**Background**
A university laboratory studies walking on rough ground. It needs a six-legged walking robot that carries real instruments outdoors, and wants the first one in its researchers' hands early. A small machine shop will build two a year. This is a premium research machine: dependable service matters more than price. At this number only simple jigs and small hand tools pay, and two fitters do all the assembly.

**Goals**
- Carry a 150 kg payload on top of the body, on level ground and over obstacles.
- Stand on three legs with that payload. One foot then takes 2,000 N upward, and up to 500 N outward with it.
- Set a foot on the ground at least 1.2 m from where its leg joins the body.
- Lift a foot at least 120 mm from where it stands.
- Keep at least 100 mm clear under the body when standing loaded.
- Report the load on every standing foot, with or without payload.
- Hold its pose when the power fails or someone presses stop. There must be a stop button on the machine as well as on the operator's pendant.

**Constraints**
- Mass without payload: 360 kg at most, for the laboratory's lifting gear.
- With the legs off, the body must pass a 900 mm doorway.
- One spare leg must fit any of the six places, and be changed with hand tools.
- Power and gait commands come by umbilical from the laboratory's own cabinet: 48 V DC at up to 60 A, an RS-485 link, and 24 V enable and release lines.
- It works in rain and mud. Nothing may hang outside where it can catch on brush or stones.

## Design

### What one foot has to carry

I start from 300 kg for the empty machine. The tally by links comes out higher: 102 kg for frame and yaw drives, plus six times 37.7 kg, or 328 kg. I use that. With payload the weight is 478 × 9.81 = 4,690 N.

In the wide stance the thighs rise 45° and the shanks stand upright. The middle feet are then 1,121 mm from the centreline and the corner feet 829 mm. On three legs the middle foot takes 829 / (829 + 1,121) = 0.425 of the weight, about the brief's 2,000 N.

- **Hip:** the foot is 439 mm out, so 2,000 × 0.439 = 877 N m. The leg's own weight takes off about 80 (131 N × 0.25 m + 111 N × 0.43 m), leaving 800. The 500 N outward push acts 240 mm below the hip and adds 120: 920 N m.
- **Knee:** 2,000 × 0.085 + 500 × 0.594 = 467 N m.

### Choosing the leg and its joints

Each leg has a yaw axis, a hip axis 200 mm further out, and a knee.

| Choice | Option | At the brief's limits | Result |
|---|---|---|---|
| Thigh / shank | 400 / 500 | reaches 1.15 m from the body | too short |
| | 600 / 700 | hip needs about 920 N m before any side push | too much for the gear |
| | **500 / 600** | reaches 1.35 m, hip 800 N m | chosen |
| Strain wave gears | size 32 everywhere | 480 N m peak at the hip | too weak |
| | size 40 everywhere | over 1.4 kg more of bought parts at each knee | needless |
| | **40 at yaw and hip, 32 at knee** | 840 and 480 N m peak | chosen |
| Joint bearings | one crossed roller bearing, overhung | at yaw 2,000 × 0.639 + 500 × 0.309 = 1,432 N m; 2 × 1,432 N m / 84 mm = 34 kN, above its 27.7 kN rating | overloaded |
| | **fork with a second bearing** | 10.9 kN on the second, static rating 11.8 | chosen |
| Corner legs | straight sideways | feet 451 mm fore and aft | short base |
| | **splayed 30°** | feet 770 mm fore and aft | chosen |

All six legs are identical and none is mirrored, so one spare fits anywhere. The yaw and hip drives share one design, apart from their barrel nuts and stub axles.

### Torque, axis by axis

| | Yaw and hip | Knee |
|---|---|---|
| Motor × 160 × 0.65 | 3.7 N m gives 385 | 1.85 N m gives 192 |
| Set limit, rated / peak | 380 / 840 N m | 178 / 480 N m |
| Brake × 160 | 1,120 N m | 528 N m |
| Worst hold | 920 N m at the hip | 467 N m |

The hip holds 800 N m for seconds under power, then on its brake. With the side push only the brake can hold the wide stance, and the gear then carries more than its 840 N m peak; before release its maker's momentary limit must be shown to cover 920 N m, or a larger gear drawn, and the hold tested. The settings that I deliver for the laboratory's gait computer therefore draw all feet in by 80 mm for the stand on three legs, at the same body height. The hip then needs 2,000 × 0.359 + 120 − 75 = 763 N m and the knee 2,000 × 0.012 + 500 × 0.6 = 324 N m, within the peaks of drives and gears, on a slightly smaller base.

For a tripod gait on level ground the feet are drawn in. A middle foot then carries 1,750 N at 0.26 m from its hip: 450 N m for half of each stride, about 320 rms, before the leg's own weight is taken off. Over obstacles the legs step one at a time. I estimate 355 N m rms there, still to be tested.

Each output flange clamps the fork's arm to the gear's hub by friction. At yaw and hip, twelve M6 screws on an 80 mm circle give 0.15 × 12 × 12.9 kN × 40 mm = 929 N m. Eight M5 on 40 mm add 218. The sum, 1,147 N m, covers the worst hold of 920. It is only 2% above the brake's torque, on an assumed friction of 0.15, so slip under the brake is to be tested.

### A frame that passes the door

The frame is a stretched octagon of 80 × 40 tube round a spine, two cross beams and four braces. It measures 774 mm over the middle hip mounts. If one cross beam took a middle leg's 2,000 N alone, its inner weld would see 2.2 kN m and about 83 MPa. Fatigue decides instead, so side beams, cross beams and braces have 8 mm walls. Slant beams have 6 mm and the other tubes 4.

Eight holes for M8 bolts round the rim take the payload. Windows lighten the tubes and give access to cables.

### A foot that yields and weighs

A die spring of 123 N/mm stands in the foot at its free length of 64 mm. Fitted 3.2 mm short, it would hide the first 3.2 × 123 = 394 N from the load cell, and a foot can carry less than that on uneven ground or, without payload, opposite a lifted corner foot. A spring that measures over 64 mm is ground down to it. After 15 mm of travel the spring gives 15 × 123 = 1,845 N. There the plunger's rod meets the load cell, which therefore reads the brief's 2,000 N and overloads too. The tip is polyurethane rubber, 9 mm thick round a domed plunger.

### Materials and making

Two machines a year rule out castings. Nearly everything is cut from stock.

| Pieces | Material | Process and what it asks |
|---|---|---|
| Frame tubes | steel S355 | sawn, milled, welded in one jig |
| Hip mounts | steel S355 | laser-cut and faced; dowel holes reamed after welding |
| Yokes, thigh and knee cheeks, end blocks, gear and motor housings | aluminium 7075-T6 | milled; rounded inside corners, bearing seat and gear register in one set-up |
| Bulkheads, webs, knee heads | aluminium 6061-T6 | milled |
| Rear caps, shields | aluminium 6061-T6 | turned |
| Hubs, clamp discs, barrel nuts | 42CrMo4 | turned; hubs reamed in sets with clamp disc and cup washer |
| Stub axles, bearing rings | steel C45 | turned |
| Output flanges, rotor shafts | stainless 303 | turned |
| Shank walls | steel S355 | laser-cut flat, welded to milled ends |
| Thigh plates | aluminium 7075-T6 | laser-cut, then drilled and countersunk |
| Thigh panels | steel DC01 | laser-cut and folded; covers only |
| Circuit boards | FR4 | etched, reflowed, varnished |
| Foot sleeve / plunger | 6061-T6 / 7075-T6 | milled / turned, hard anodised |
| Foot tip | rubber | pressed in a two-part mould |
| Hub hood | PA12 | sintered from powder |

Gears, motors, brakes, bearings, springs, load cells, seals and connectors are bought.

### Cables through eighteen joints

The wiring runs inside tubes, hollow axles and grooves, and through the narrow gap between the hip drive and the left thigh cheek. Three loose cores go from the hub board to the yaw drive and on from drive to drive. Loose cores twist more easily than one sheathed cable. Each drive has its own servo board, and each leg a 40 A fuse. Only the load cell's lead passes the knee. The shank has no windows: they would save 1.7 kg on the six legs, but brush could reach that lead. Its grommet is pushed down from the neck with a length of tube. The left thigh panel has only the hole farthest from the hip, as the knee drive's cores would lie open to brush behind two more.

### Building it and changing a leg

The frame is welded with its hip mounts bolted flat to the jig, then reamed and painted. Drives are built and closed on the bench. The hip drive goes onto the yoke, the yaw drive into its mouth, then thigh, shank and panels follow. A finished leg sits on two dowels, four M10 bolts hold it, and one plug connects it. The dowel holes lie within a 0.02 mm zone, so legs interchange.

### Check against the brief

- **150 kg payload:** missed for lasting use, as the cross beams' welds swing by 32 MPa where 24 are allowed. The drives meet the level-ground tripod gait by calculation (hip about 320 N m rms of 380, knee 125 of 178), with the feet drawn in and the payload centred; the life of the welds, and obstacles one leg at a time, are to be tested.
- **2,000 N with 500 N outward:** met by calculation with the feet drawn in by 80 mm and the payload centred: the hip needs 763 N m and gives 840 for seconds, then its brake holds. Missed under power in the wide stance, as the hip there needs 920 N m. The 2,000 N alone take 800 there, which it gives for seconds if the payload is centred. The brakes have the torque to hold the wide stance with the side push, but the gear is then past its peak: open until its momentary limit is known, then to be tested.
- **Reach 1.2 m:** met. The tip gets to 1.35 m, but there the foot lies so flat that its sleeve touches the ground first. At 1.2 m the shank leans 38° and the unloaded tip is still about 10 mm lower than the sleeve, so it lands first. The hip's peak there supports only about 930 N besides the leg's own weight.
- **Foot lift 120 mm:** met in the wide stance used over obstacles, about 155 mm after the foot spring extends. Missed with the feet drawn in, where a middle foot rises only about 70 mm; before any higher step the delivered gait settings therefore put the feet wide.
- **Clearance 100 mm:** met, about 117 mm under the yaw axles' screw heads with the foot springs fully pressed.
- **Foot load:** met by calculation, with and without payload: the spring has 64 mm of room for its 64 mm, so no preload hides a light load, and past the stop at 1,845 N the cell still reads. The wiper's drag on small readings is to be tested, and so are knocks on that stop in the tripod gait, whose 1,750 N come within 95 N of it.
- **Holding pose:** the brakes have the torque; the gear under the side push, the output flanges' grip and the stopping time are to be tested. The machine's stop button sits in the tail beam; the pendant comes with the cabinet.
- **Mass 360 kg:** not shown yet. The 328 kg estimate leaves 32 kg, but lacks the deeper frame tubes that the welds need and the covers named below; it must be redone with them, and the machine weighed.
- **Doorway:** met, 774 mm.
- **Spare leg:** met for fit, and for hand tools, as its four M10 bolts take an 8 mm hexagon key; its joint zeros are set afterwards.
- **60 A supply:** to be tested; I estimate 20 A walking and 35 A standing up. The RS-485 link and the 24 V lines have poles in the same connector; their circuits are still to be laid out and tested.
- **Rain and mud:** seals to be tested.
- **Nothing to catch:** open until covers are drawn, then to be tested; no cable but the umbilical hangs outside, and the shanks and the left thigh panels are closed in front of theirs. Brush can still enter the frame's windows and the notches at the knee end of the thigh plates, which give access to cables and bolts. Through two holes in each right thigh panel it can also get into the thigh, where the knee drive's cores run on the far side. All these openings need removable covers, which the model doesn't have yet.
- **Early delivery, two fitters:** not shown; ordering times and assembly hours have to be worked out.
- **Cost:** not costed.

Two margins are too thin. I estimate that a loaded stride swings the cross beams' welds by 32 MPa against a limit of 33, so those joints are welded through and ground flush. That is not enough where a crack could drop the loaded body: the frame needs deeper tubes, worked out to keep the swing under 33 / 1.35 = 24 MPa, at the cost of some kilograms. The model that follows doesn't have these tubes, and it can't be released before it does. With full payload the tripod gait presses the middle feet's springs by 1,750 / 123 = 14 mm, past the 12.8 mm for long life, so they are wear parts. That stays open: their life in strides must be worked out from the maker's chart, and the laboratory asked whether it accepts changing them that often. A larger spring does not fit the shank.

design.py (build123d, millimetres) builds the pieces and their assembly, and ends with product, the parts list, where each made piece names the folder of its shop programs. Its other words: bodies: what moves as one, the first standing still; joins: how the copies of a body hold; joints: a tree, each at 0 in the pose drawn; stops: copies that meet at the end of a range; couples: gears, screws, belts and cables; springs: their two ends; cables: drawn only; order: each copy with the way it comes from, and how far; show: about six seconds of the product at work; carries: the load of its use; yearly: how many are made in a year; spec: the ratings, loads, sizes and flows of such a product; drives: what moves each axis; tools: tool points with their payload; balances: it walks, flies, swims or balances; tolerances: datums, sizes and fits that matter, by piece. Part 1 of 3:

FILE: design.py
"""Six-legged walking robot: an open tube frame and six equal legs, each with a yaw, a hip and a knee drive and a sprung foot."""

import math
from collections import defaultdict
from dataclasses import dataclass

from build123d import *


COXA, THIGH, SHANK = 200, 500, 600  # yaw axis to hip axis to knee axis to foot tip
LIFT = 45  # the thighs rise by this angle; the shanks' backs stand upright
EDGE = 0.5  # lead-in chamfers
PLAY = 0.03  # off a spigot's diameter
PILOT_PLAY = 0.02  # off the pilots that centre the strain wave gears, h6 in H7
DOWEL_POSITION = 0.02  # the zone for the dowel holes at the drives' feet, so that the drives interchange
BALL_GRIP, SUPPORT_GRIP = 0.01, 0.02  # off the diameters of the ball bearings' seats, M7 and N7
JOURNAL_GRIP = 0.01  # onto the journals of rotor shafts and hubs, k5
KEY_GRIP = 0.02  # off the keyways' widths, P9
RUBBER_GRIP = 0.4  # grommets and plugs over their holes
SEAL_GRIP = 0.9  # the sealing bushes over their seats: 14 % of their wall

# Metric screws: pitch, clearance hole, head diameter, hexagon. Cap screws are class 12.9, and every screw goes in with thread locker.
PITCH = {3: 0.5, 4: 0.7, 5: 0.8, 6: 1, 8: 1.25, 10: 1.5}
CLEAR = {3: 3.4, 4: 4.5, 5: 5.5, 6: 6.6, 8: 9, 10: 11}
HEAD = {3: 5.5, 4: 7, 5: 8.5, 6: 10, 8: 13, 10: 16}
SOCKET = {3: 2.5, 4: 3, 5: 4, 6: 5, 8: 6, 10: 8}
SUNK_HEAD = 2.24  # ISO 10642 head over thread diameter

# Frame: an octagon of rectangular tube round a spine, two cross beams and four braces
TUBE_W, TUBE_H = 40, 80
TUBE_WALL, SLANT_WALL = 4, 6  # spine, end beams and seats; slant beams
HEAVY_WALL = 8  # side beams, cross beams and braces: a loaded stride swings their welds by 32 MPa nominal, under the fatigue limit of category 45
TUBE_R = {TUBE_WALL: 5, SLANT_WALL: 8, HEAVY_WALL: 10}  # outer corners
FRAME_X, FRAME_Y, FRAME_END = 328, 520, 110  # half width, half length, half width of an end
SPLAY = 30  # the corner legs point this far fore and aft
FRAME_Z = 44  # middle of the tubes above the hip axes
BRACE_Y = 292  # where the braces' lines cross the spine
WINDOW_H, ROUND_WINDOW = 40, 36
SPINE_WINDOWS = ((80, 60), (185, 100), (362, 60), (437, 50))  # place and length, both ways from the middle
CROSS_WINDOWS = ((92, 90), (207, 90))
BRACE_WINDOW = (100, 80)
END_WINDOW = (54, 56)
SLANT_WINDOWS = ((-237, 80), (-137, 80))  # outer wall, from the hip's line
SLANT_OPENINGS = ((-240, 64), (-90, 76))  # inner wall
OPENING_H, OPENING_R = 56, 6
SLANT_ROUND, SIDE_ROUND = 99, 102
DECK_HOLE, SLANT_DECK, END_DECK = 9, -180, 76  # M8 payload bolts go through the rim here
ACCESS = 18  # the hip bolts go in through the rim
CABLE_SLOT = (14, 60)
SPINE_PORT, SPINE_PORT_Z = 24, -20  # cable ways into the cross beams and braces
SEAT_H, SEAT_WINDOW = 60, (110, 44)  # short tube under the rim at each hip
MOUNT_W, MOUNT_H, MOUNT_T, MOUNT_CORNER = 150, 130, 14, 10  # faced first, and welded while bolted flat to the jig
RIB_L, RIB_T, RIB_Y, RIB_HOLE, RIB_PITCH = 45, 10, 65, 14, 90  # the middle hips stand off the rim on two ribs
RIB_FLAT, RIB_COPE = 10, 3  # a rib ends flush with the upper flange, and reaches round the corners of the tubes
HARNESS_Z, MOUNT_HOLE = 20, 22  # a leg's cable is drawn out of the frame with its plug on
FRAME_SIDE = FRAME_Y - (FRAME_X - FRAME_END) / math.tan(math.radians(SPLAY))
SLANT_OUT = FRAME_X * math.cos(math.radians(SPLAY)) + (FRAME_SIDE - BRACE_Y) * math.sin(math.radians(SPLAY))  # along a brace, to the rim's outer face
SLANT_FROM = (FRAME_SIDE - BRACE_Y) * math.cos(math.radians(SPLAY)) - FRAME_X * math.sin(math.radians(SPLAY))
SLANT_TO = SLANT_FROM + (FRAME_X - FRAME_END) / math.sin(math.radians(SPLAY))
SEAT_Z = FRAME_Z - (TUBE_H + SEAT_H) / 2
MOUNT_LOW = SEAT_Z - SEAT_H / 2
PORT_Y = BRACE_Y + TUBE_W / 2 * math.tan(math.radians(SPLAY))

# Hub board under its hood, on a tray under the spine, and the stop button in the far end beam
BOARD_T = 1.6
HUB_Y = 150  # the hatch lies between the cross beams and the braces
HUB_L, HUB_W, HUB_POST = 220, 26, 5
HUB_HOLES = (-105, -35, 35, 105)
HUB_PLUG_X, HUB_PLUG_Y = 88, 8
HUB_PLUGS = {0: (-HUB_PLUG_X, -90), -1: (0, -90), 1: (HUB_PLUG_X, 90)}  # middle, fore and aft legs: place and turn; the keyed end has pin 1, 48 V
HOOD_H, HOOD_T, HOOD_GAP, HOOD_BOSS = 9.5, 1.2, 0.3, 7.5  # silicone fills the gaps to tray and plugs
UMBILICAL_X, UMBILICAL_D, UMBILICAL_L, UMBILICAL_BORE, UMBILICAL_MOUTH = -54, 22, 20, 19, 12
UMBILICAL_COLLAR, UMBILICAL_HEXAGON, UMBILICAL_NUT = 26, 27, 3
UMBILICAL_FOOT, UMBILICAL_STANDOFF = 24, 2  # the insert's foot keeps the metal shell off the board
UMBILICAL_PIN, UMBILICAL_POLE = 3, 4.5  # the power pins stay 3.5 inside the shell's bore, and their pads 2
STOP_PLUG_X, STOP_PLUG = 58, (7, 14, 14)
TRAY_L, TRAY_T, TRAY_SCREW_X, TRAY_SCREW_Y = 280, 4, 131, 9
HATCH_L, HATCH_W = 240, 29.6
TRAY_DRAIN = 8  # the spine drains through the tray, beyond both ends of the hood
STOP_HOLE, STOP_PORT = 16.2, 24  # panel hole of a 16 mm stop button

# What both sizes of drive share
ARM = 12  # a fork's arm under its flange
DISC_T = 4
HUB_FLANGE = 9
SPIGOT_ENTRY = 6  # how far the output flange's spigot enters the hub's bore, where its end stands free
ROLLER_W, ROLLER_PROUD = 13, 1.5  # crossed roller bearing, and how far it stands into the ring that it centres
ROLLER_D, ROLLER_TRACK = 4.9, 14.2  # its rollers, and their circle over its bore
RING_T, RING_NIP, CUP_WASHER_T = 3, 0.03, 3
SHIELD_T, WALL_T = 5, 6.5  # the shield's seat before the motor, and the wall behind it
GEAR_PILOT, MOTOR_PILOT = 3, 2  # how far the circular spline enters each housing
RATIO = 160
WAVE_BORE, WAVE_KEY, BRAKE_KEY = 14, (5, 12, 3), (4, 10, 2.5)  # keys DIN 6885: width, length, depth in the shaft
KEY_OFFSET = 6  # from the shaft's shoulders
BALL, BALL_BOSS, END_PLAY = (17, 30, 7), 40, 0.1  # the rotor's bearings, 6903
BRAKE_L, BRAKE_FLANGE, BRAKE_DISC, BRAKE_BORE, BRAKE_HUB, BRAKE_HUB_L, BRAKE_SINK = 19, 2, 4, 12, 18, 17, 3
STANDOFF_L, STANDOFF_STUD = 22, 5
MAGNET_D, MAGNET_L, MAGNET_POCKET, MAGNET_GAP = 6, 3, 6.1, 2.5
PLUG_W, PLUG_L, PLUG_H, PLUG_ENTRY = 7, 18, 17.5, 14
OUT_PLUG_X, OUT_PLUG_H = -9, 10
SENSOR_PLUG = (4, 5)  # on the load cell's lead: it passes the foot's socket and the stub axle's outlet
BUS_SOCKET = (9, 18, 21)  # behind the inlet; its plug goes in from outside
INLET, INLET_HEAD, INLET_NOSE, INLET_L = 14, (17, 12), (11, 6), 10.5  # that plug: its hole, head, nose, and the body's length
INLET_RING, INLET_GROOVE = (11.5, 1.5), (2, 2.1)  # its O-ring: bore and cord; the groove: depth under the head, and width
INLET_LEAD, INLET_LEAD_ANGLE = 1.6, 18  # that O-ring's lead-in in the housing, ISO 3601-2
INLET_MOUTH = INLET + 2 * INLET_LEAD * math.tan(math.radians(INLET_LEAD_ANGLE))
INLET_DRAW = 56  # how far it is drawn back before it goes out sideways
LOW_PLUG_H, MOTOR_PLUG_L, BRAKE_PLUG = 6.5, 14, (4.5, 7)  # on the board's outer face, free when the cap is off
PIN_HOLE, POLE_Y, PHASE_PITCH = 2, 6.3, 4.5  # the plugs' power pins
BRAKE_WAY, BRAKE_SKEW, BRAKE_REACH = 300, 20, 6.5
LEAD_HOLE = 10  # the motor's plug passes it lengthwise
CAP_SPIGOT, GROOVE_W, GROOVE_DEPTH, CORD = 5, 2.65, 1.5, 2
JOURNAL, SUPPORT_LIP, SUPPORT_BOSS = 50, 2, 80  # the support bearings' bore, their shoulder, and the hip's boss round it
PAD_T = 2.5  # heat pad between the hip's board and that boss
STUB_D, STUB_BORE = 60, 36
OUTLET, OUTLET_WAY, OUTLET_DEPTH, OUTLET_L = 8, 7, 7, 5  # the sealing bush's seat, the hole behind it, the seat's depth, the bush's length
CODE_RING = (40, 48, 2)  # ring magnet of the output encoder
CODE_GAP = 1.9
GROMMET_RIM = 1.5
LUG_R, WINDOW_R = 6, 5.5
SPLINE_DOWEL, DOWEL_END_ROOM = 30, 0.5
SLOT_PLAY, SLOT_TRAVEL, SLOT_LEAD = 0.04, 0.6, 0.3  # slots for the dowels that only clock a piece: room across and along, and lead-in
CUP_DOWELS, CUP_DOWEL, CUP_DOWEL_RIM, CUP_DOWEL_PLAY = 4, 24, 1.5, 0.1  # through the flexspline's boss: count, length, its rim beside them, and their room in it
ANCHOR_HEAD, ANCHOR_FLATS, ANCHOR_HEAD_T, ANCHOR_LEAD, ANCHOR_POCKET_R = 4, 1, 3, 1, 3.2  # the first two over the barrel's size
CUP_THREAD, INNER_THREAD = 12.5, 11
SHAFT_THREAD, GLUE_GAP, STATOR_SHOULDER = 10.5, 0.05, 0.8
FLANGE_SCREWS, RING_SCREWS, CUP_SCREWS = 12, 12, 8
SPLINE_DOWELS = (2, 180 / RING_SCREWS)  # count, and the first one's angle
CORE_D, STOP_LEAD_D, BRAKE_LEAD_D, SENSOR_LEAD_D, THERMISTOR_D = 2.6, 4, 2, 2.5, 1
LAY, LOOM_BEND = 0.65, 1.2  # over a core's diameter: how far three cores lie from their middle, and the size that they are bent as
BUS_D = round((1 + 2 * LAY) * CORE_D)


@dataclass(frozen=True)
class Drive:
    """One size of joint drive. z is its axis, with 0 midway between the fork's arms and the output at +z; the lugs point to -x."""

    name: str
    fork: float  # from the middle to an arm's inner face
    rear: float  # the motor housing's end
    rear_bore: float
    end: float  # the support bearing's outer face
    support: tuple  # that bearing: outside, width, balls
    cap_t: float
    cap_boss: tuple  # diameter, outer face
    cap_room: tuple  # diameter, floor
    cap_screws: tuple  # count, thread, length
    foot: float  # from the axis to the lugs' feet
    lugs: tuple  # the gear housing's and the motor housing's
    window: tuple  # through both lugs: from the axis, to, width
    anchor: tuple  # barrel nuts: from the axis, from the middle, diameter
    bolt: int
    bolt_z: tuple
    dowel: int
    dowel_y: float
    ring_boss: float
    m: int  # the screws through ring, gear housing and circular spline, and the dowels of both splines
    through: float  # those screws' length
    disc: float  # bright output flange
    disc_hole: float
    flange_pcd: float
    flange_m: int
    inner: tuple  # the flange's inner screws: circle, thread
    hub_bore: float  # takes the clamp disc's spigot from one end, and the flange's from the other
    stub_screws: int
    roller: tuple  # bore, outside
    seal: tuple
    spline: tuple  # strain wave set: outside, width, bolt circle, pitch diameter
    pilot: float  # the circular spline's, in the gear housing
    cup: tuple  # length, boss, bore, bolt circle, boss thickness, screws
    wave: tuple  # hub diameter, hub height
    stator: tuple  # outside, stack, end winding, inside, rotor's bore, bare rim
    shield_d: float  # and the circular spline's pilot in the motor housing
    brake: tuple  # outside, bolt circle
    board: tuple  # outside, bolt circle
    socket_r: float
    lead: tuple  # the motor's cores: x and y where they pass wall and board, diameter

    drum = property(lambda d: d.spline[0])  # the housings take the size of the circular spline between them
    face = property(lambda d: d.fork - HUB_FLANGE - 1)  # outer side of the crossed roller bearing
    roller_z = property(lambda d: d.face - ROLLER_W)
    seat = property(lambda d: d.lugs[0][0])
    front = property(lambda d: d.lugs[0][1])
    cup_z = property(lambda d: d.seat + d.cup[0])
    cup_low = property(lambda d: d.cup_z - d.cup[4])  # inner face of the flexspline's boss
    washer_z = property(lambda d: d.cup_low - CUP_WASHER_T)
    cup_dowel_depth = property(lambda d: d.washer_z + CUP_DOWEL + 2 * DOWEL_END_ROOM - d.roller_z)  # in the hub
    slot_depth = property(lambda d: (SPLINE_DOWEL - d.spline[1]) / 2 + DOWEL_END_ROOM)
    cup_room = property(lambda d: round(d.spline[3]) + 2)
    spline_z = property(lambda d: d.seat - d.spline[1])
    wave_z = property(lambda d: d.spline_z - d.wave[1])
    ball_z = property(lambda d: d.wave_z - 2 - BALL[2])
    stack_top = property(lambda d: d.spline_z - SHIELD_T - 1 - d.stator[2])
    stack_z = property(lambda d: d.stack_top - d.stator[1])
    rear_ball_top = property(lambda d: d.stack_z - 4.5)
    wall_top = property(lambda d: d.stack_z - d.stator[2] - 1)
    brake_z = property(lambda d: d.wall_top - WALL_T)
    board_z = property(lambda d: d.brake_z - STANDOFF_L)
    code_z = property(lambda d: d.board_z - BOARD_T - CODE_GAP - CODE_RING[2])
    inlet_z = property(lambda d: d.board_z + PLUG_ENTRY)
    inlet_r = property(lambda d: d.socket_r + BUS_SOCKET[0] / 2 + INLET_L)  # where the inlet plug's head seats
    lead_reach = property(lambda d: math.ceil(3.05 * LOOM_BEND * d.lead[2]))
    motor_plug = property(lambda d: (d.lead[0] - d.lead_reach - MOTOR_PLUG_L / 2, d.lead[1]))
    brake_lead_r = property(lambda d: d.brake[0] / 2 + 3.1 * BRAKE_LEAD_D)
    lip_z = property(lambda d: d.end + d.support[1] + 1)
    arm_z = property(lambda d: d.fork + ARM)


HIP = Drive(
    "Hip", fork=85, rear=-51, end=-69, foot=95, lugs=((30, 64), (-46, -1)), window=(69, 90, 34), anchor=(78, 32, 20),
    m=6, disc=94, disc_hole=20, flange_pcd=80, flange_m=6, inner=(40, 5), stub_screws=12, cap_screws=(12, 5, 16), cap_t=7, cap_boss=(110, -65),
    rear_bore=111, cap_room=(104, -62), bolt=10, bolt_z=(FRAME_Z, -14), dowel=8, dowel_y=52, ring_boss=106, through=75, hub_bore=26,
    roller=(70, 100), seal=(90, 100, 5), support=(72, 12, 6), spline=(135, 17, 120, 101.6), pilot=110, cup=(28.6, 64, 32, 50, 8.5, 10), wave=(31.4, 7.4),
    stator=(108, 19, 5.5, 81, 68, 2.5), shield_d=111, brake=(80, 72), board=(103, 92), socket_r=45.5, lead=(9, 45.5, CORE_D),
)
KNEE = Drive(
    "Knee", fork=76, rear=-64, end=-74, foot=80, lugs=((22, 48), (-48, -22)), window=(56, 76, 26), anchor=(64, 25, 18),
    m=5, disc=86, disc_hole=16, flange_pcd=70, flange_m=5, inner=(30, 4), stub_screws=6, cap_screws=(6, 4, 12), cap_t=5, cap_boss=(90, -74),
    rear_bore=92, cap_room=(85, -66), bolt=8, bolt_z=(32, -32), dowel=6, dowel_y=42, ring_boss=91, through=70, hub_bore=20,
    roller=(60, 90), seal=(80, 88, 4), support=(65, 7, 3), spline=(110, 14, 100, 81.3), pilot=90, cup=(23.8, 52, 26, 40, 6.8, 8), wave=(31.4, 6.2),
    stator=(88, 16, 5.5, 66, 54, 2.2), shield_d=91, brake=(66, 58), board=(90, 78), socket_r=39.5, lead=(8, 36.5, 1.8),
)
OUTLET_Z = {"Yaw": -92, "Hip": -78, "Knee": -79.5}  # where the cables leave the stub axles
STEM_D, STEM_TOP = 8, 99  # the yaw drive's barrel nuts have a stem to turn them by

# Yoke
YOKE_H, YOKE_W, YOKE_CHAMFER = 200, 110, 25
YOKE_BACK, YOKE_THROAT = COXA - HIP.foot, 70
YOKE_WINDOW_X, YOKE_WINDOW_H, YOKE_R, YOKE_TOP_R = 82, 80, 14, 5.5
YOKE_GRIP = 15  # under the heads of the hip drive's bolts
GROOVE, GROOVE_WAY = 8, 15  # cable way under the lower arm and up the back; silicone holds the cores in it
GROOVE_FLOOR = OUTLET_Z["Yaw"] + GROOVE / 2
NOTCH_X, NOTCH_Y, NOTCH_W, NOTCH_Z, BACK_GROOVE = 76, 25, 16, -68, 10
BACK_WAY = ((NOTCH_Y + 1.5, NOTCH_Z - 4), (-HIP.inlet_z, -26), (-HIP.inlet_z, 0))  # the groove up the yoke's back, (y, z)

# Thigh
THIGH_H, PLATE_T = 100, 6
PANEL_FROM, PANEL_TO, PANEL_Y0, PANEL_Y1 = 91, 408, 90, 60
PANEL_T, PANEL_R, PANEL_PLAY = 1.5, 1.5, 0.2
PANEL_HOLES, PANEL_HOLE = (56, 141, 226), 23  # the left panel has only the last, with solid web behind it: the knee drive's cores pass behind the other two places
PANEL_LIP = ((0, 8), (44, 50), (275, 28))  # the flanges: along, and in from the side
PANEL_SCREWS = ((60, 24), (160, 24), (255, 24))  # in the lower flange
CHEEK_FLAT, TAIL_FROM, TAIL_TO, TAIL_Y = 52, 70, 135, 64
TAIL_DOWEL, TAIL_SCREWS, TAIL_SCREW_Y, TAIL_CABLE_Y = 80, (94, 110, 126), 73, 74.5
TAIL_CHANNEL = INLET_HEAD[0] + 1  # the harness passes the left cheek with its plug on
CORE_SLOT, SLOT_COVER = 7, 1.5  # the slot for the hip's cores; how far a stub axle's flange reaches over such a slot
BULKHEAD_T, BULKHEAD_SCREW_Z, BULKHEAD_SEAT, BULKHEAD_HOLE = 14, 25, 84, 50
PLATE_Y, PLATE_INSET, PLATE_NOTCH_X, PLATE_NOTCH_Y, PLATE_RIB = 84.5, 4.5, 366, 40, 8
POST_X, POST_Y, POST_Z, POST_SCREWS, POST_SCREW_Y, HARNESS_HOLE = 374, (40, 56), 12, (382, 399), 48, 20
WEB_FROM, WEB_TO, WEB_T, WEB_INSET, WEB_HOLE, WEB_SCREWS = 95, 280, 10, 13, 36, (107, 187, 268)  # along the panels and behind them
PLATE_THREAD, BULKHEAD_THREAD = 16, 18
TAPER = math.degrees(math.atan2(PANEL_Y0 - PANEL_Y1, PANEL_TO - PANEL_FROM))
PANEL_L = math.floor((PANEL_TO - PANEL_FROM) / math.cos(math.radians(TAPER))) - 1
CORE_H = THIGH_H - 2 * PLATE_T

# Knee head, from the knee axis: x outward, z up the shank
HEAD_R, HEAD_OUT, HEAD_LOW, HEAD_CORNER, HEAD_HEEL = 48, 143, -60, 72, 47
HEAD_HOLLOW, HEAD_LIP = 57.5, 45
TIE, TIE_HEAD, TIE_HEAD_T = (95, -21), 48, 5
TIE_D, TIE_SPIGOT, TIE_THREAD = 24, 5, 21
HEAD_DOWELS, HEAD_DOWEL_D = ((72, 26), (124, 3)), 10
BLIND_DOWEL = 8  # their holes' depth in the right cheek
SENSOR_WAY, SENSOR_GROOVE, CHANNEL_W, CHANNEL_H = -27, 6, 24, 18
SENSOR_BIGHT = 20  # the lead runs so far past the middle: slack to draw the stub axle out
HEAD_POCKET, HEAD_POCKET_R, HEAD_POCKET_H = (93, 60, 104), 12, 72  # from below: place, length, width; corners; depth
NECK_LIP, NECK_KINK, NECK_LOW, NECK_R = 3, -80, -94, 14
NECK_DOWEL_HOLE = (8, 10)  # diameter and depth
NECK_BOLTS, NECK_BOLT_Y, NECK_GRIP, NECK_DOWEL, NECK_OPENING = (75, 125), 60, 7, (134, 25), (100, 52, 72)
NECK_THREAD = 21  # in the knee head
NECK_VENT, NECK_VENT_Z = 10, -84

# Shank and foot
SHANK_BACK, SHANK_TOP, SHANK_BOTTOM = 65, (138, 44), (105, 27)  # front face and half width at both ends
SHANK_LOW = -478
SHANK_T, SEAM = 3, 0.15
DRAIN, DRAIN_Z = 12, SHANK_LOW + 3  # an arch in the lower edge of each side wall, where the weld stops: the socket's boss parts the floor in two
SHANK_LEAD_Z = (-162, -361)  # between these heights the load cell's lead runs along the back; the walls have no windows, so that brush can't reach it
FOOT_X = (SHANK_BACK + SHANK_BOTTOM[0]) / 2
TIP_Z = -round(math.sqrt(SHANK**2 - FOOT_X**2))
SLEEVE, SLEEVE_R, SLEEVE_EDGE, SLEEVE_TOP, NOSE_Z, NOSE_END, NOSE_D = (64, 70), 14, 6, -480, -560, -563, 60
TIP_D, TIP_CONE, SKIRT_D, TIP_TOP = 38, 44, 52, -566  # the rubber carries on the sleeve's taper, and draws back into it
CROSS_PIN, CROSS_PIN_WALL, CROSS_PIN_HOLE, CROSS_PIN_Z, SLEEVE_SCREW_Z = 12, 1, 12.1, -522, -492
SOCKET_LOW, SOCKET_TOP, SOCKET_D, SOCKET_BORE, SOCKET_R, SOCKET_ROOF, SOCKET_LEAD = -500, -421, 33, 29, 4, 4, 7
PLUNGER_D, PLUNGER_TOP, SPRING_ROD, TRAVEL, SLOT_SPARE = 25, -499, 12, 15, 1
PLUNGER_PLAY, GUIDE_PLAY, PISTON_PLAY = 0.09, 0.2, 0.6  # off the diameters; each hard anodised diameter takes 0.05 of it
PISTON_D, PISTON_TOP, MOUTH_LEAD = 55, -546, 1.5  # the plunger's head runs in the sleeve's bore
GUIDE, GUIDE_Z, GUIDE_GAP = (51.8, 5.6), -553.5, 2  # groove for guide tape 5.5 x 1.5: floor, width; its lower flank; the gap between the band's ends
WIPER, WIPER_Z, WIPER_LIP, WIPER_GRIP = (47, 4), -559, 2, 1  # wiper's groove: floor, width; its lower flank; the lip below that, and over the bore's diameter
DOME_R = 10  # the plunger's dome, about the same centre as the tip's ball
BREATHER, BREATHER_WAY = (16, 3), 10  # filter disc in the sleeve's back, and the hole behind it
BUSH, LOAD_CELL = (25, 28, 15), (28, 10)
SPRING_D, SPRING_BORE, SPRING_FREE, SPRING_RATE = 24.5, 13, 64, 123  # ISO 10243 die spring for a 25 hole and a 12.5 rod: unloaded at rest, 1845 N at the stop; one that measures over 64 is ground down to it
SPRING_L = SOCKET_TOP - SOCKET_ROOF - LOAD_CELL[1] - PLUNGER_TOP
PISTON_ROOF, DOME_Z = PISTON_TOP + TRAVEL + SLOT_SPARE, TIP_Z + TIP_D / 2
SIDE_LEAN = math.atan2(SHANK_TOP[1] - SHANK_BOTTOM[1], NECK_LOW - SHANK_LOW)
FRONT_LEAN = math.atan2(SHANK_TOP[0] - SHANK_BOTTOM[0], NECK_LOW - SHANK_LOW)
HIP_HEIGHT = -TIP_Z - THIGH * math.sin(math.radians(LIFT))

UP, DOWN = (Align.CENTER, Align.CENTER, Align.MIN), (Align.CENTER, Align.CENTER, Align.MAX)


# ---------------------------------------------------------------- features


def on(origin, normal):
    """A place on a face: holes go in against the normal."""
    return Plane(origin, z_dir=normal).location


def polar(radius, angle):
    return radius * math.cos(math.radians(angle)), radius * math.sin(math.radians(angle))


def circle_of(pcd, count, start=0):
    return [polar(pcd / 2, start + 360 * k / count) for k in range(count)]


def bore(diameter, depth, lead=0):
    Cylinder(diameter / 2, depth, align=DOWN, mode=Mode.SUBTRACT)
    if lead:
        Cone(diameter / 2, diameter / 2 + lead, lead, align=DOWN, mode=Mode.SUBTRACT)


def dowel_slot(diameter, depth):
    """For a dowel that only clocks a piece: it lies along x, and is cut to either side of a face at z = 0."""
    with BuildPart(mode=Mode.PRIVATE) as slot:
        with BuildSketch():
            SlotCenterToCenter(SLOT_TRAVEL, diameter + SLOT_PLAY)
        extrude(amount=depth)
        with BuildSketch():
            SlotCenterToCenter(SLOT_TRAVEL, diameter + SLOT_PLAY + 2 * SLOT_LEAD)
        extrude(amount=SLOT_LEAD, taper=45)
        mirror(about=Plane.XY)
    return slot.part


def tapped(m, depth):
    """A blind thread, with its tap drill three pitches deeper."""
    bore(m, depth)
    bore(round(m - PITCH[m], 1), depth + 3 * PITCH[m])


def countersunk(m, depth):
    bore(CLEAR[m], depth)
    Cone(CLEAR[m] / 2, SUNK_HEAD * m / 2, (SUNK_HEAD * m - CLEAR[m]) / 2, align=DOWN, mode=Mode.SUBTRACT)


def chamfered(points, edge=EDGE):
    """A half section (radius, z) with its outside corners chamfered."""
    turn = math.copysign(1, sum(a[0] * b[1] - b[0] * a[1] for a, b in zip(points, points[1:] + points[:1])))
    out = []
    for a, b, c in zip(points[-1:] + points, points, points[1:] + points[:1]):
        square = abs((b[0] - a[0]) * (c[0] - b[0]) + (b[1] - a[1]) * (c[1] - b[1])) < 1e-6
        if b[0] and square and turn * ((b[0] - a[0]) * (c[1] - b[1]) - (b[1] - a[1]) * (c[0] - b[0])) > 0:
            size = edge if min(math.dist(a, b), math.dist(b, c)) > 2.5 * edge else 0.3
            out += [tuple(v + (w - v) * size / math.dist(b, p) for v, w in zip(b, p)) for p in (a, c)]
        else:
            out.append(b)
    return out


def half_section(points):
    with BuildSketch(Plane.XZ) as section:
        Polygon(*points, align=None)
    return section.sketch


def ring_section(inside, outside, low, high, edge=EDGE):
    corners = [(inside / 2, low), (outside / 2, low), (outside / 2, high), (inside / 2, high)]
    return half_section(chamfered(corners, edge) if edge else corners)


# ---------------------------------------------------------------- frame


def tube(height, wall, start, end, start_mitre=0, end_mitre=0):
    """Rectangular tube along x; a positive mitre lengthens it on the +y side."""
    with BuildPart() as stock:
        with BuildSketch(Plane.YZ.offset(start - TUBE_W)):
            RectangleRounded(TUBE_W, height, TUBE_R[wall])
            RectangleRounded(TUBE_W - 2 * wall, height - 2 * wall, TUBE_R[wall] - wall, mode=Mode.SUBTRACT)
        extrude(amount=end - start + 2 * TUBE_W)
        a, b = (TUBE_W * math.tan(math.radians(m)) for m in (start_mitre, end_mitre))
        with BuildSketch():
            Polygon((start + a, -TUBE_W), (end - b, -TUBE_W), (end + b, TUBE_W), (start - a, TUBE_W), align=None)
        extrude(amount=height, both=True, mode=Mode.INTERSECT)
    return stock.part


def rim_cut(start, end, start_mitre, end_mitre):
    """Ends on the centre line of a rim beam whose outer face runs from start to end."""
    return start + TUBE_W / 2 * math.tan(math.radians(start_mitre)), end - TUBE_W / 2 * math.tan(math.radians(end_mitre)), start_mitre, end_mitre


END_CUT = rim_cut(-FRAME_END, FRAME_END, (90 - SPLAY) / 2, (90 - SPLAY) / 2)
SIDE_CUT = rim_cut(-FRAME_SIDE, FRAME_SIDE, SPLAY / 2, SPLAY / 2)
SLANT_CUT = rim_cut(SLANT_FROM, SLANT_TO, SPLAY / 2, (90 - SPLAY) / 2)
SPINE_CUT = (TUBE_W - FRAME_Y, FRAME_Y - TUBE_W, 0, 0)
CROSS_CUT = (TUBE_W / 2, FRAME_X - TUBE_W, 0, 0)
BRACE_CUT = (TUBE_W / 2 / math.cos(math.radians(SPLAY)), SLANT_OUT - TUBE_W, -SPLAY, 0)
SEAT_CUT = (-MOUNT_W / 2, MOUNT_W / 2, 0, 0)


def windows(rows, height=WINDOW_H, both_ways=False):
    with BuildSketch(Plane.XZ) as sketch:
        for x, length in rows:
            with Locations(*([(x, 0), (-x, 0)] if both_ways else [(x, 0)])):
                SlotOverall(length, height)
    return sketch.sketch


def hip_ways():
    """Through the rim behind a hip: two holes for its upper bolts and a slot for its cable."""
    with BuildSketch(Plane.XZ) as sketch:
        with GridLocations(2 * HIP.anchor[1], 0, 2, 1):
            Circle(ACCESS / 2)
        SlotOverall(CABLE_SLOT[1], CABLE_SLOT[0], rotation=90)
    return sketch.sketch


def make_nose_beam():
    with BuildPart() as beam:
        add(tube(TUBE_H, TUBE_WALL, *END_CUT))
        extrude(windows([END_WINDOW], both_ways=True), TUBE_W, both=True, mode=Mode.SUBTRACT)
        with GridLocations(2 * END_DECK, 0, 2, 1):
            Hole(DECK_HOLE / 2)
    return beam.part


def make_tail_beam():
    with BuildPart() as beam:
        add(make_nose_beam())
        for side, diameter in ((1, STOP_HOLE), (-1, STOP_PORT)):
            with Locations(on((0, side * TUBE_W / 2, 0), (0, side, 0))):
                bore(diameter, TUBE_WALL)
        with BuildSketch(Plane.XY.offset(-TUBE_H / 2)):  # the button's nut and contacts go in from below
            RectangleRounded(TUBE_W, HATCH_W, OPENING_R)
        extrude(amount=TUBE_WALL, mode=Mode.SUBTRACT)
    return beam.part


def make_side_beam():
    with BuildPart() as beam:
        add(tube(TUBE_H, HEAVY_WALL, *SIDE_CUT))
        extrude(hip_ways(), TUBE_W, both=True, mode=Mode.SUBTRACT)
        with Locations(*[on((x, TUBE_W / 2, 0), (0, 1, 0)) for x in (-SIDE_ROUND, SIDE_ROUND)]):
            bore(ROUND_WINDOW, TUBE_W)
    return beam.part


def make_slant_beam():
    with BuildPart() as beam:
        add(tube(TUBE_H, SLANT_WALL, *SLANT_CUT))
        extrude(hip_ways(), TUBE_W, both=True, mode=Mode.SUBTRACT)
        extrude(windows(SLANT_WINDOWS), TUBE_W, dir=(0, 1, 0), mode=Mode.SUBTRACT)
        with BuildSketch(Plane.XZ):
            for x, length in SLANT_OPENINGS:
                with Locations((x, 0)):
                    RectangleRounded(length, OPENING_H, OPENING_R)
        extrude(amount=TUBE_W, mode=Mode.SUBTRACT)
        with Locations(on((SLANT_ROUND, TUBE_W / 2, 0), (0, 1, 0))):
            bore(ROUND_WINDOW, TUBE_W)
        with Locations((SLANT_DECK, 0)):
            Hole(DECK_HOLE / 2)
    return beam.part


TRAY_SCREWS = [(a * TRAY_SCREW_X, b * TRAY_SCREW_Y) for a in (-1, 1) for b in (-1, 1)]


def make_spine():
    with BuildPart() as beam:
        add(tube(TUBE_H, TUBE_WALL, *SPINE_CUT))
        extrude(windows(SPINE_WINDOWS, both_ways=True), TUBE_W, both=True, mode=Mode.SUBTRACT)
        with Locations(*[on((x, TUBE_W / 2, SPINE_PORT_Z), (0, 1, 0)) for x in (-PORT_Y, 0, PORT_Y)]):
            bore(SPINE_PORT, TUBE_W)
        with BuildSketch(Plane.XY.offset(-TUBE_H / 2)), Locations((HUB_Y, 0)):
            RectangleRounded(HATCH_L, HATCH_W, OPENING_R)
            with Locations(*TRAY_SCREWS):
                Circle(3 / 2)
        extrude(amount=TUBE_WALL, mode=Mode.SUBTRACT)
    return beam.part


def make_cross_beam():
    with BuildPart() as beam:
        add(tube(TUBE_H, HEAVY_WALL, *CROSS_CUT))
        extrude(windows(CROSS_WINDOWS), TUBE_W, both=True, mode=Mode.SUBTRACT)
    return beam.part


def make_brace():
    with BuildPart() as beam:
        add(tube(TUBE_H, HEAVY_WALL, *BRACE_CUT))
        extrude(windows([BRACE_WINDOW]), TUBE_W, both=True, mode=Mode.SUBTRACT)
    return beam.part


def make_hip_seat():
    with BuildPart() as beam:
        add(tube(SEAT_H, TUBE_WALL, *SEAT_CUT))
        extrude(windows([(0, SEAT_WINDOW[0])], SEAT_WINDOW[1]), TUBE_W, both=True, mode=Mode.SUBTRACT)
    return beam.part


def bolts_of(d):
    """(y, z) of the four bolts in a drive's feet."""
    return [(side * d.anchor[1], z) for z in d.bolt_z for side in (-1, 1)]


def dowels_of(d):
    return [(side * d.dowel_y, d.bolt_z[1]) for side in (-1, 1)]


def make_hip_mount():
    with BuildPart() as plate:
        with BuildSketch() as outline:
            with Locations((0, MOUNT_LOW + MOUNT_H / 2)):
                Rectangle(MOUNT_W, MOUNT_H)
            chamfer(outline.vertices().group_by(Axis.Y)[-1], MOUNT_CORNER)
        extrude(amount=-MOUNT_T)
        with Locations(*bolts_of(HIP)):
            bore(CLEAR[HIP.bolt], MOUNT_T)
        with Locations(*dowels_of(HIP)):
            bore(HIP.dowel, MOUNT_T, EDGE)
        with Locations((0, HARNESS_Z)):
            bore(MOUNT_HOLE, MOUNT_T, EDGE)
    return plate.part


def make_hip_rib():
    """Leads a middle leg's moment into both flanges of the side beam; x runs out from the rim's face, y up from the hip axes."""
    top, shoulder = FRAME_Z + TUBE_H / 2, MOUNT_LOW + MOUNT_H - MOUNT_CORNER
    with BuildPart() as rib:
        with BuildSketch():
            Polygon((0, MOUNT_LOW), (RIB_L, MOUNT_LOW), (RIB_L, shoulder), (RIB_FLAT, top), (-RIB_COPE, top), (-RIB_COPE, SEAT_Z), (0, SEAT_Z), align=None)
            for z, height, wall in ((FRAME_Z, TUBE_H, HEAVY_WALL), (SEAT_Z, SEAT_H, TUBE_WALL)):
                with Locations((-TUBE_W / 2, z)):
                    RectangleRounded(TUBE_W, height, TUBE_R[wall], mode=Mode.SUBTRACT)
            with Locations((RIB_L / 2, (MOUNT_LOW + shoulder) / 2)), GridLocations(0, RIB_PITCH, 1, 2):
                Circle(RIB_HOLE / 2, mode=Mode.SUBTRACT)
        extrude(amount=RIB_T)
    return rib.part


def make_hub_tray():
    with BuildPart() as tray:
        with BuildSketch():
            RectangleRounded(TRAY_L, TUBE_W - 2 * TUBE_R[TUBE_WALL], TUBE_R[TUBE_WALL])
        extrude(amount=TRAY_T)
        with Locations(*TRAY_SCREWS):
            Hole(CLEAR[3] / 2)
        with Locations(*[(x, 0) for x in HUB_HOLES]):
            Hole(3 / 2)
        with Locations((UMBILICAL_X, 0)):
            Hole(UMBILICAL_D / 2 + 0.2)
        with GridLocations(HATCH_L - TRAY_DRAIN, 0, 2, 1):
            Hole(TRAY_DRAIN / 2)
    return tray.part


def make_hub_board():
    with BuildPart() as board:
        Box(HUB_L, HUB_W, BOARD_T, align=UP)
        with Locations(*[(x, 0) for x in HUB_HOLES]):
            Hole(3.2 / 2)
        with GridLocations(HUB_PLUG_X, 2 * HUB_PLUG_Y, 3, 2), GridLocations(2 * POLE_Y, 0, 2, 1):
            Hole(PIN_HOLE / 2)
        with Locations((UMBILICAL_X, 0)), GridLocations(2 * UMBILICAL_POLE, 0, 2, 1):
            Hole(UMBILICAL_PIN / 2)
    return board.part


def make_hub_hood():
    """Keeps rain, mud and swarf off the hub board; z = 0 is the board's upper face."""
    long, wide, low = HUB_L + 2 * HOOD_GAP, HUB_W + 2 * HOOD_GAP, HOOD_GAP - HUB_POST - BOARD_T
    with BuildPart() as hood:
        with BuildSketch(Plane.XY.offset(low)):
            RectangleRounded(long + 2 * HOOD_T, wide + 2 * HOOD_T, HOOD_T)
        extrude(amount=HOOD_H - low)
        with Locations((0, 0, low)):
            Box(long, wide, HOOD_H - HOOD_T - low, align=UP, mode=Mode.SUBTRACT)
        with Locations(*[(x, 0) for x in HUB_HOLES]):
            Cylinder(HOOD_BOSS / 2, HOOD_H, align=UP)
            Hole(CLEAR[3] / 2)
        with BuildSketch():
            with GridLocations(HUB_PLUG_X, 2 * HUB_PLUG_Y, 3, 2):
                Rectangle(PLUG_L + 2 * HOOD_GAP, PLUG_W + 2 * HOOD_GAP)
            with Locations((STOP_PLUG_X, 0)):
                Rectangle(STOP_PLUG[0] + 2 * HOOD_GAP, STOP_PLUG[1] + 2 * HOOD_GAP)
        extrude(amount=HOOD_H, mode=Mode.SUBTRACT)
    return hood.part


# ---------------------------------------------------------------- drives


def ring_screws_of(d):
    return circle_of(d.spline[2], RING_SCREWS)


def spline_dowels_of(d):
    return circle_of(d.spline[2], *SPLINE_DOWELS)


def spline_slots_of(d):
    return PolarLocations(d.spline[2] / 2, *SPLINE_DOWELS)


def cup_screws_of(d):
    return circle_of(d.cup[3], CUP_SCREWS)


def cup_dowels_of(d):
    return circle_of(d.cup[1] - d.m - 2 * CUP_DOWEL_RIM, CUP_DOWELS, 180 / CUP_SCREWS)


def inner_screws_of(d):
    return circle_of(d.inner[0], CUP_SCREWS, 180 / CUP_SCREWS)


def cap_screws_of(d):
    return circle_of(d.spline[2], d.cap_screws[0], 180 / d.cap_screws[0])


def brake_screws_of(d):
    return circle_of(d.brake[1], 3, 30)


def stub_screws_of(d):
    return circle_of(d.flange_pcd, d.stub_screws, -180 / d.stub_screws)


def notch_top_of(d):
    return d.inlet_z + INLET_HEAD[0] / 2 + 1


def anchor_pocket_of(d):
    return d.anchor[2] + ANCHOR_HEAD + 1, d.anchor[2] + ANCHOR_FLATS + 0.2


def standoffs_of(d):
    return circle_of(d.board[1], 3)


def brake_way_of(d):
    """Where the brake's lead passes the board; y runs on to its plug."""
    return Rot(0, 0, BRAKE_WAY) * Pos(d.brake_lead_r, 0) * Rot(0, 0, BRAKE_SKEW)


def brake_plug_of(d):
    return brake_way_of(d) * Pos(0, BRAKE_REACH + BRAKE_PLUG[1] / 2)


def drum_with_lug(d, low, high, lug, bolt_z):
    """A length of the drum. Two bolts go through its lug's foot into the barrel nuts."""
    near, far, wide = d.window
    with BuildPart() as drum:
        with Locations((0, 0, low)):
            Cylinder(d.drum / 2, high - low, align=UP)
        with BuildSketch(Plane.XY.offset(lug[0])) as outline:
            Rectangle(d.foot, d.drum, align=(Align.MAX, Align.CENTER))
            fillet(outline.vertices().group_by(Axis.X)[0], LUG_R)
            with Locations((-(near + far) / 2, 0)):
                RectangleRounded(far - near, wide, WINDOW_R, mode=Mode.SUBTRACT)
            with Locations((-d.anchor[0], -d.anchor[1]), (-d.anchor[0], d.anchor[1])):
                Circle(d.anchor[2] / 2, mode=Mode.SUBTRACT)
        extrude(amount=lug[1] - lug[0])
        with Locations(*[on((-d.foot, side * d.anchor[1], bolt_z), (-1, 0, 0)) for side in (-1, 1)]):
            bore(CLEAR[d.bolt], d.foot - d.anchor[0] + d.anchor[2] / 2 + 1)
    return drum.part


def make_gear_housing(d):
    """Holds the crossed roller bearing beyond the flexspline. Ring, housings and circular spline are bedded on each other in flange sealant."""
    top, slot = d.face - ROLLER_PROUD, dowel_slot(d.m, d.slot_depth)
    with BuildPart() as housing:
        add(drum_with_lug(d, d.seat, top, d.lugs[0], d.bolt_z[0]))
        with Locations((0, 0, top)):
            bore(d.roller[1], top - d.roller_z, EDGE)
            bore(min(d.roller[1] - 6, d.cup_room), top - d.seat)
            with Locations(*ring_screws_of(d)):
                bore(CLEAR[d.m], top - d.seat)
        with Locations(on((0, 0, d.seat), (0, 0, -1))):
            bore(d.pilot, GEAR_PILOT + EDGE, EDGE)
            bore(d.cup_room, d.cup[0] + 0.4)
        with Locations((0, 0, d.seat)), spline_slots_of(d):  # the pilot centres the circular spline, and its dowels clock it
            add(slot, mode=Mode.SUBTRACT)
        with BuildSketch(Plane.XY.offset(d.front)), Locations((-d.anchor[0], 0)), GridLocations(0, 2 * d.anchor[1], 1, 2):  # for the barrel nuts' heads
            RectangleRounded(*anchor_pocket_of(d), ANCHOR_POCKET_R)
        extrude(amount=-ANCHOR_HEAD_T, mode=Mode.SUBTRACT)
    return housing.part


def make_motor_housing(d):
    """The stator goes in from the gear's side; the wall behind it carries the rear bearing, the brake and the servo board."""
    (_, far, wide), slot = d.window, dowel_slot(d.m, d.slot_depth)
    with BuildPart() as housing:
        add(drum_with_lug(d, d.rear, d.spline_z, d.lugs[1], d.bolt_z[1]))
        with Locations((-d.foot, 0, d.lugs[1][0])):  # the cable comes in through the lug's foot
            Box(d.foot - far + WINDOW_R, wide, notch_top_of(d) - d.lugs[1][0], align=(Align.MIN, Align.CENTER, Align.MIN), mode=Mode.SUBTRACT)
        with Locations((0, 0, d.spline_z)):
            bore(d.shield_d, SHIELD_T, EDGE)
            bore(d.stator[0] - 2 * STATOR_SHOULDER, d.spline_z - d.wall_top)
            with Locations(*ring_screws_of(d)):
                tapped(d.m, 2 * d.m + 1)
            with spline_slots_of(d):
                add(slot, mode=Mode.SUBTRACT)
        with Locations((0, 0, d.spline_z - SHIELD_T)):
            bore(d.stator[0] + GLUE_GAP, d.spline_z - SHIELD_T - d.stack_z, EDGE / 2)
        with Locations((0, 0, d.rear_ball_top)):
            Cylinder(BALL_BOSS / 2, d.rear_ball_top - d.wall_top, align=DOWN)
            bore(BALL[1] - BALL_GRIP, BALL[2] + END_PLAY, EDGE)
            bore(BALL[1] - 4, d.rear_ball_top - d.brake_z)
        with Locations(on((0, 0, d.rear), (0, 0, -1))):
            bore(d.rear_bore, d.brake_z - d.rear, EDGE)
        with Locations(*[on((x, y, d.rear), (0, 0, -1)) for x, y in cap_screws_of(d)]):
            tapped(d.cap_screws[1], 2 * d.cap_screws[1] + 1)
        with Locations((0, 0, d.wall_top)):
            with Locations(*brake_screws_of(d), *standoffs_of(d)):
                bore(3, WALL_T)
            with Locations(d.lead[:2]):
                bore(LEAD_HOLE, WALL_T)
        with Locations(*[on((-d.foot, y, z), (-1, 0, 0)) for y, z in dowels_of(d)]):
            bore(d.dowel, d.dowel + 2, EDGE)
        with Locations(on((-d.foot, 0, d.inlet_z), (-1, 0, 0))):
            bore(INLET, d.foot - d.socket_r + 2)
            bore(INLET_HEAD[0] + 1, d.foot - d.inlet_r)
        with Locations(on((-d.inlet_r, 0, d.inlet_z), (-1, 0, 0))):  # both edges of this lead-in are polished round, and the O-ring goes in greased
            Cone(INLET / 2, INLET_MOUTH / 2, INLET_LEAD, align=DOWN, mode=Mode.SUBTRACT)
    return housing.part


def anchor_section(d, stem=False):
    r, head, low, neck = d.anchor[2] / 2 - 0.1, (d.anchor[2] + ANCHOR_HEAD) / 2, d.lugs[1][0], d.front - ANCHOR_HEAD_T
    top = [(STEM_D / 2, d.front), (STEM_D / 2, STEM_TOP), (0, STEM_TOP)] if stem else [(0, d.front)]
    return chamfered([(0, low), (r - ANCHOR_LEAD, low), (r, low + 2 * ANCHOR_LEAD), (r, neck), (head, neck), (head, d.front), *top])


def make_anchor(d, stem=False):
    """Barrel nut through both lugs: two of the drive's bolts go into it. Its head stops it, and the head's flats line its threads up with the bolts."""
    with BuildPart() as anchor:
        revolve(half_section(anchor_section(d, stem)), Axis.Z)
        Box(2 * d.anchor[2], d.anchor[2] + ANCHOR_FLATS, 2 * STEM_TOP, mode=Mode.INTERSECT)
        with Locations(*[on((-d.anchor[2] / 2, 0, z), (-1, 0, 0)) for z in d.bolt_z]):
            bore(d.bolt, d.anchor[2])
    return anchor.part


def bearing_ring_section(d):
    lip, seal, low, top = d.seal[0] / 2 + 1, d.seal[1] / 2, d.face - ROLLER_PROUD, d.fork - 1
    return chamfered([(lip, d.face - RING_NIP), (d.roller[1] / 2, d.face - RING_NIP), (d.roller[1] / 2, low), (d.drum / 2, low), (d.drum / 2, d.face + RING_T), (d.ring_boss / 2, d.face + RING_T),
                      (d.ring_boss / 2, top), (seal, top), (seal, top - d.seal[2]), (lip, top - d.seal[2])])

def make_bearing_ring(d):
    """Its recess is turned to suit the measured roller bearing, and nips that bearing's split outer ring."""
    with BuildPart() as ring:
        revolve(half_section(bearing_ring_section(d)), Axis.Z)
        with Locations(*ring_screws_of(d)):
            Hole(CLEAR[d.m] / 2)
    return ring.part


def hub_section(d):
    journal, rim, pilot, shoulder = (d.roller[0] + JOURNAL_GRIP) / 2, d.seal[0] / 2, d.hub_bore / 2, d.face - RING_NIP
    return chamfered([(pilot, d.roller_z), (journal, d.roller_z), (journal, shoulder), (journal + 4, shoulder), (journal + 4, d.face + 1), (rim, d.face + 1), (rim, d.fork), (pilot, d.fork)])


def make_hub(d):
    """Its journal is turned shorter than the measured roller bearing, so that the clamp disc nips the inner ring. The thread locker seals the outer threads against the grease."""
    with BuildPart() as hub:
        revolve(half_section(hub_section(d)), Axis.Z)
        with Locations(*[(x, y, d.fork) for x, y in circle_of(d.flange_pcd, FLANGE_SCREWS)]):
            bore(d.flange_m, d.fork - d.face + RING_NIP)
        with Locations(*[(x, y, d.fork) for x, y in inner_screws_of(d)]):
            tapped(d.inner[1], INNER_THREAD)
        with Locations(*[on((x, y, d.roller_z), (0, 0, -1)) for x, y in cup_screws_of(d)]):
            tapped(d.cup[5], CUP_THREAD)
        with Locations(*[on((x, y, d.roller_z), (0, 0, -1)) for x, y in cup_dowels_of(d)]):  # the dowels take a shock that passes the screws' grip
            bore(d.m, d.cup_dowel_depth, EDGE)
    return hub.part


def clamp_disc_section(d):
    pilot, spigot, boss, rim = (d.cup[2] - PLAY) / 2, (d.hub_bore - PLAY) / 2, d.cup[1] / 2, d.roller[0] / 2 + 3.5
    return chamfered([(0, d.cup_z - 4), (pilot, d.cup_z - 4), (pilot, d.cup_z), (boss, d.cup_z), (boss, d.cup_z + 0.8), (rim, d.cup_z + 0.8), (rim, d.roller_z),
                      (spigot, d.roller_z), (spigot, d.roller_z + 12), (0, d.roller_z + 12)])


def make_clamp_disc(d):
    """Clamps the roller bearing's inner ring to the hub, and centres the flexspline on it."""
    with BuildPart() as disc:
        revolve(half_section(clamp_disc_section(d)), Axis.Z)
        with Locations(*cup_screws_of(d)):
            Hole(CLEAR[d.cup[5]] / 2)
        with Locations(*[on((x, y, d.cup_z), (0, 0, -1)) for x, y in cup_dowels_of(d)]):
            bore(d.m, d.roller_z - d.cup_z, EDGE)
    return disc.part


def make_cup_washer(d):
    with BuildPart() as washer:
        with BuildSketch():
            Circle((d.cup[1] + 3) / 2)
            Circle(d.cup[2] / 2, mode=Mode.SUBTRACT)
            with Locations(*cup_screws_of(d)):
                Circle(CLEAR[d.cup[5]] / 2, mode=Mode.SUBTRACT)
        extrude(amount=CUP_WASHER_T)
        with Locations(*[on((x, y, 0), (0, 0, -1)) for x, y in cup_dowels_of(d)]):
            bore(d.m, CUP_WASHER_T, EDGE)
    return washer.part


def flange_section(d):
    pilot, low = (d.hub_bore - PLAY) / 2, d.fork - SPIGOT_ENTRY
    return chamfered([(d.disc_hole / 2, low), (pilot, low), (pilot, d.arm_z), (d.disc / 2, d.arm_z), (d.disc / 2, d.arm_z + DISC_T), (d.disc_hole / 2, d.arm_z + DISC_T)])


def make_flange(d):
    """Seats on the fork's arm alone: both circles of screws clamp disc and arm to the hub's flat face. The spigot only centres the arm on the hub."""
    with BuildPart() as flange:
        revolve(half_section(flange_section(d)), Axis.Z)
        with Locations(*circle_of(d.flange_pcd, FLANGE_SCREWS)):
            Hole(CLEAR[d.flange_m] / 2)
        with Locations(*inner_screws_of(d)):
            Hole(CLEAR[d.inner[1]] / 2)
    return flange.part


def shaft_section(d):
    nose, journal, drum, tail = (WAVE_BORE - PLAY / 2) / 2, (BALL[0] + JOURNAL_GRIP) / 2, (d.stator[4] - 0.04) / 2, (BRAKE_BORE - PLAY / 2) / 2
    top, shoulder, end, collar = d.seat - 0.2, d.stack_z - 2, d.board_z + MAGNET_GAP, BALL[0] / 2 + 1.2
    return chamfered([(0, end), (tail, end), (tail, d.brake_z), (journal, d.brake_z), (journal, d.rear_ball_top), (collar, d.rear_ball_top), (collar, shoulder - 1.5),
                      (drum + 1.5, shoulder - 1.5), (drum + 1.5, shoulder), (drum, shoulder), (drum, d.ball_z - 1), (collar, d.ball_z - 1), (collar, d.ball_z),
                      (journal, d.ball_z), (journal, d.wave_z), (nose, d.wave_z), (nose, top), (0, top)])


def keys_of(d):
    """Height, shaft diameter and size of the wave generator's key and the brake's."""
    return ((d.wave_z + KEY_OFFSET + WAVE_KEY[1] / 2, WAVE_BORE, WAVE_KEY), (d.brake_z - KEY_OFFSET - BRAKE_KEY[1] / 2, BRAKE_BORE, BRAKE_KEY))


def make_rotor_shaft(d):
    with BuildPart() as shaft:
        revolve(half_section(shaft_section(d)), Axis.Z)
        for z, diameter, (wide, long, deep) in keys_of(d):
            with BuildSketch(Plane.YZ.offset(diameter / 2 - deep)):
                with Locations((0, z)):
                    SlotOverall(long, wide - KEY_GRIP, rotation=90)
            extrude(amount=deep, mode=Mode.SUBTRACT)
        with Locations((0, 0, d.seat - 0.2)):
            tapped(5, SHAFT_THREAD)
        with Locations(on((0, 0, d.board_z + MAGNET_GAP), (0, 0, -1))):
            bore(MAGNET_POCKET, MAGNET_L)
    return shaft.part


def shield_section(d):
    rim, seat, hub, lip = (d.shield_d - PILOT_PLAY) / 2, (BALL[1] - BALL_GRIP) / 2, (round(d.wave[0]) + 2) / 2, d.ball_z + BALL[2]
    low, top = d.spline_z - SHIELD_T, d.spline_z - MOTOR_PILOT + RING_NIP
    return chamfered([(seat, d.ball_z), (BALL_BOSS / 2, d.ball_z), (BALL_BOSS / 2, low), (rim, low), (rim, top), (hub, top), (hub, d.wave_z - 0.7), (seat - 2, d.wave_z - 0.7), (seat - 2, lip), (seat, lip)], 0.3)


def make_shield(d):
    """Shares one bore with the circular spline's pilot, which nips it. With the rotor's sealed front bearing it closes the gear's grease room."""
    with BuildPart() as shield:
        revolve(half_section(shield_section(d)), Axis.Z)
    return shield.part


def cap_section(d):
    pilot, seat, room, (boss, face) = (d.rear_bore - 2 * PLAY) / 2, (d.support[0] - SUPPORT_GRIP) / 2, d.cap_room[0] / 2, d.cap_boss
    nose = [(SUPPORT_BOSS / 2, d.end), (SUPPORT_BOSS / 2, face)] if face > d.end else []  # the wider bearing stands out of the cap
    return chamfered([(seat - SUPPORT_LIP, d.lip_z), (seat - SUPPORT_LIP, d.lip_z - 1), (seat, d.lip_z - 1), (seat, d.end), *nose, (boss / 2, face), (boss / 2, d.rear - d.cap_t), (d.drum / 2, d.rear - d.cap_t),
                      (d.drum / 2, d.rear), (pilot, d.rear), (pilot, d.rear + CAP_SPIGOT), (room, d.rear + CAP_SPIGOT), (room, d.lip_z)])


def make_rear_cap(d):
    with BuildPart() as cap:
        revolve(half_section(cap_section(d)), Axis.Z)
        if d.cap_room[1] < d.lip_z:  # room for the board's plugs, round the bearing's boss
            revolve(ring_section(SUPPORT_BOSS, d.cap_room[0], d.cap_room[1], d.lip_z, 0), Axis.Z, mode=Mode.SUBTRACT)
        with BuildSketch(Plane.XZ):  # O-ring groove
            with Locations((d.rear_bore / 2, d.rear + 1)):
                Rectangle(GROOVE_DEPTH, GROOVE_W, align=(Align.MAX, Align.MIN))
        revolve(axis=Axis.Z, mode=Mode.SUBTRACT)
        with Locations(*cap_screws_of(d)):
            Hole(CLEAR[d.cap_screws[1]] / 2)
    return cap.part


def make_heat_pad():
    """Soft, self-adhesive gap filler, 3 W/m K: leads the bridges' heat from the board into the rear cap."""
    with BuildPart() as pad:
        Cylinder(SUPPORT_BOSS / 2, PAD_T, align=UP)
        Hole(HIP.support[0] / 2 - SUPPORT_LIP)
    return pad.part


def stub_section(d):
    body, journal, nose, low = (STUB_D - PLAY) / 2, (JOURNAL - PLAY / 2) / 2, (CODE_RING[0] - PLAY) / 2, -d.arm_z - DISC_T
    return chamfered([(STUB_BORE / 2, low), (d.disc / 2, low), (d.disc / 2, -d.arm_z), (body, -d.arm_z), (body, d.end - 1), (journal, d.end - 1),
                      (journal, d.code_z), (nose, d.code_z), (nose, d.code_z + CODE_RING[2]), (STUB_BORE / 2, d.code_z + CODE_RING[2])])


def make_stub_axle(d, outlet_z):
    """Floats along its bearing, so that only the crossed rollers place the fork."""
    with BuildPart() as stub:
        revolve(half_section(stub_section(d)), Axis.Z)
        with Locations(*stub_screws_of(d)):
            Hole(CLEAR[d.flange_m] / 2)
        with Locations(on((STUB_D / 2, 0, outlet_z), (1, 0, 0))):
            bore(OUTLET_WAY, STUB_D / 2)
            bore(OUTLET, OUTLET_DEPTH)
    return stub.part


def board_outline(d):
    """The motor's and the brake's leads come through a notch each, to their plugs on the outer face."""
    x, y, _ = d.lead
    with BuildSketch() as outline:
        Circle(d.board[0] / 2)
        with Locations((x + LEAD_HOLE / 2 - EDGE, y - PLUG_W / 2)):
            RectangleRounded(d.lead_reach + 2, d.board[0] / 2, 1.5, align=(Align.MAX, Align.MIN), mode=Mode.SUBTRACT)
        with Locations(brake_way_of(d) * Pos(-BRAKE_LEAD_D - EDGE, EDGE)):
            RectangleRounded(d.board[0] / 2, BRAKE_PLUG[1] + 1, 1.5, align=(Align.MIN, Align.CENTER), mode=Mode.SUBTRACT)
    return outline.sketch


def make_servo_board(d):
    with BuildPart() as board:
        extrude(board_outline(d), BOARD_T)
        with Locations(*standoffs_of(d)):
            Hole(3.2 / 2)
        with Locations((-d.socket_r, 0), (OUT_PLUG_X, 0)), GridLocations(0, 2 * POLE_Y, 1, 2):
            Hole(PIN_HOLE / 2)
        with Locations(d.motor_plug), GridLocations(PHASE_PITCH, 0, 3, 1):
            Hole(PIN_HOLE / 2)
    return board.part


# ---------------------------------------------------------------- links


def output_holes(d, depth=ARM):
    """In the arm that the drive turns. Its faces under flange and hub are masked from paint, and go together dry."""
    bore(d.hub_bore, depth, EDGE)
    with Locations(*circle_of(d.flange_pcd, FLANGE_SCREWS)):
        bore(CLEAR[d.flange_m], depth)
    with Locations(*inner_screws_of(d)):
        bore(CLEAR[d.inner[1]], depth)


def stub_holes(d):
    """In the arm that carries the stub axle; x points to the axle's cable outlet."""
    bore(STUB_D, ARM, EDGE)
    with Locations(*stub_screws_of(d)):
        bore(d.flange_m, ARM)


def cable_slot(d, face, wide):
    """Through that arm, under the axle's flange: the cable rides along it while the axle goes in or out."""
    with BuildSketch(face) as slot:
        SlotCenterPoint((STUB_D / 2, 0), ((d.disc - wide) / 2 - SLOT_COVER, 0), wide)
    return slot.sketch
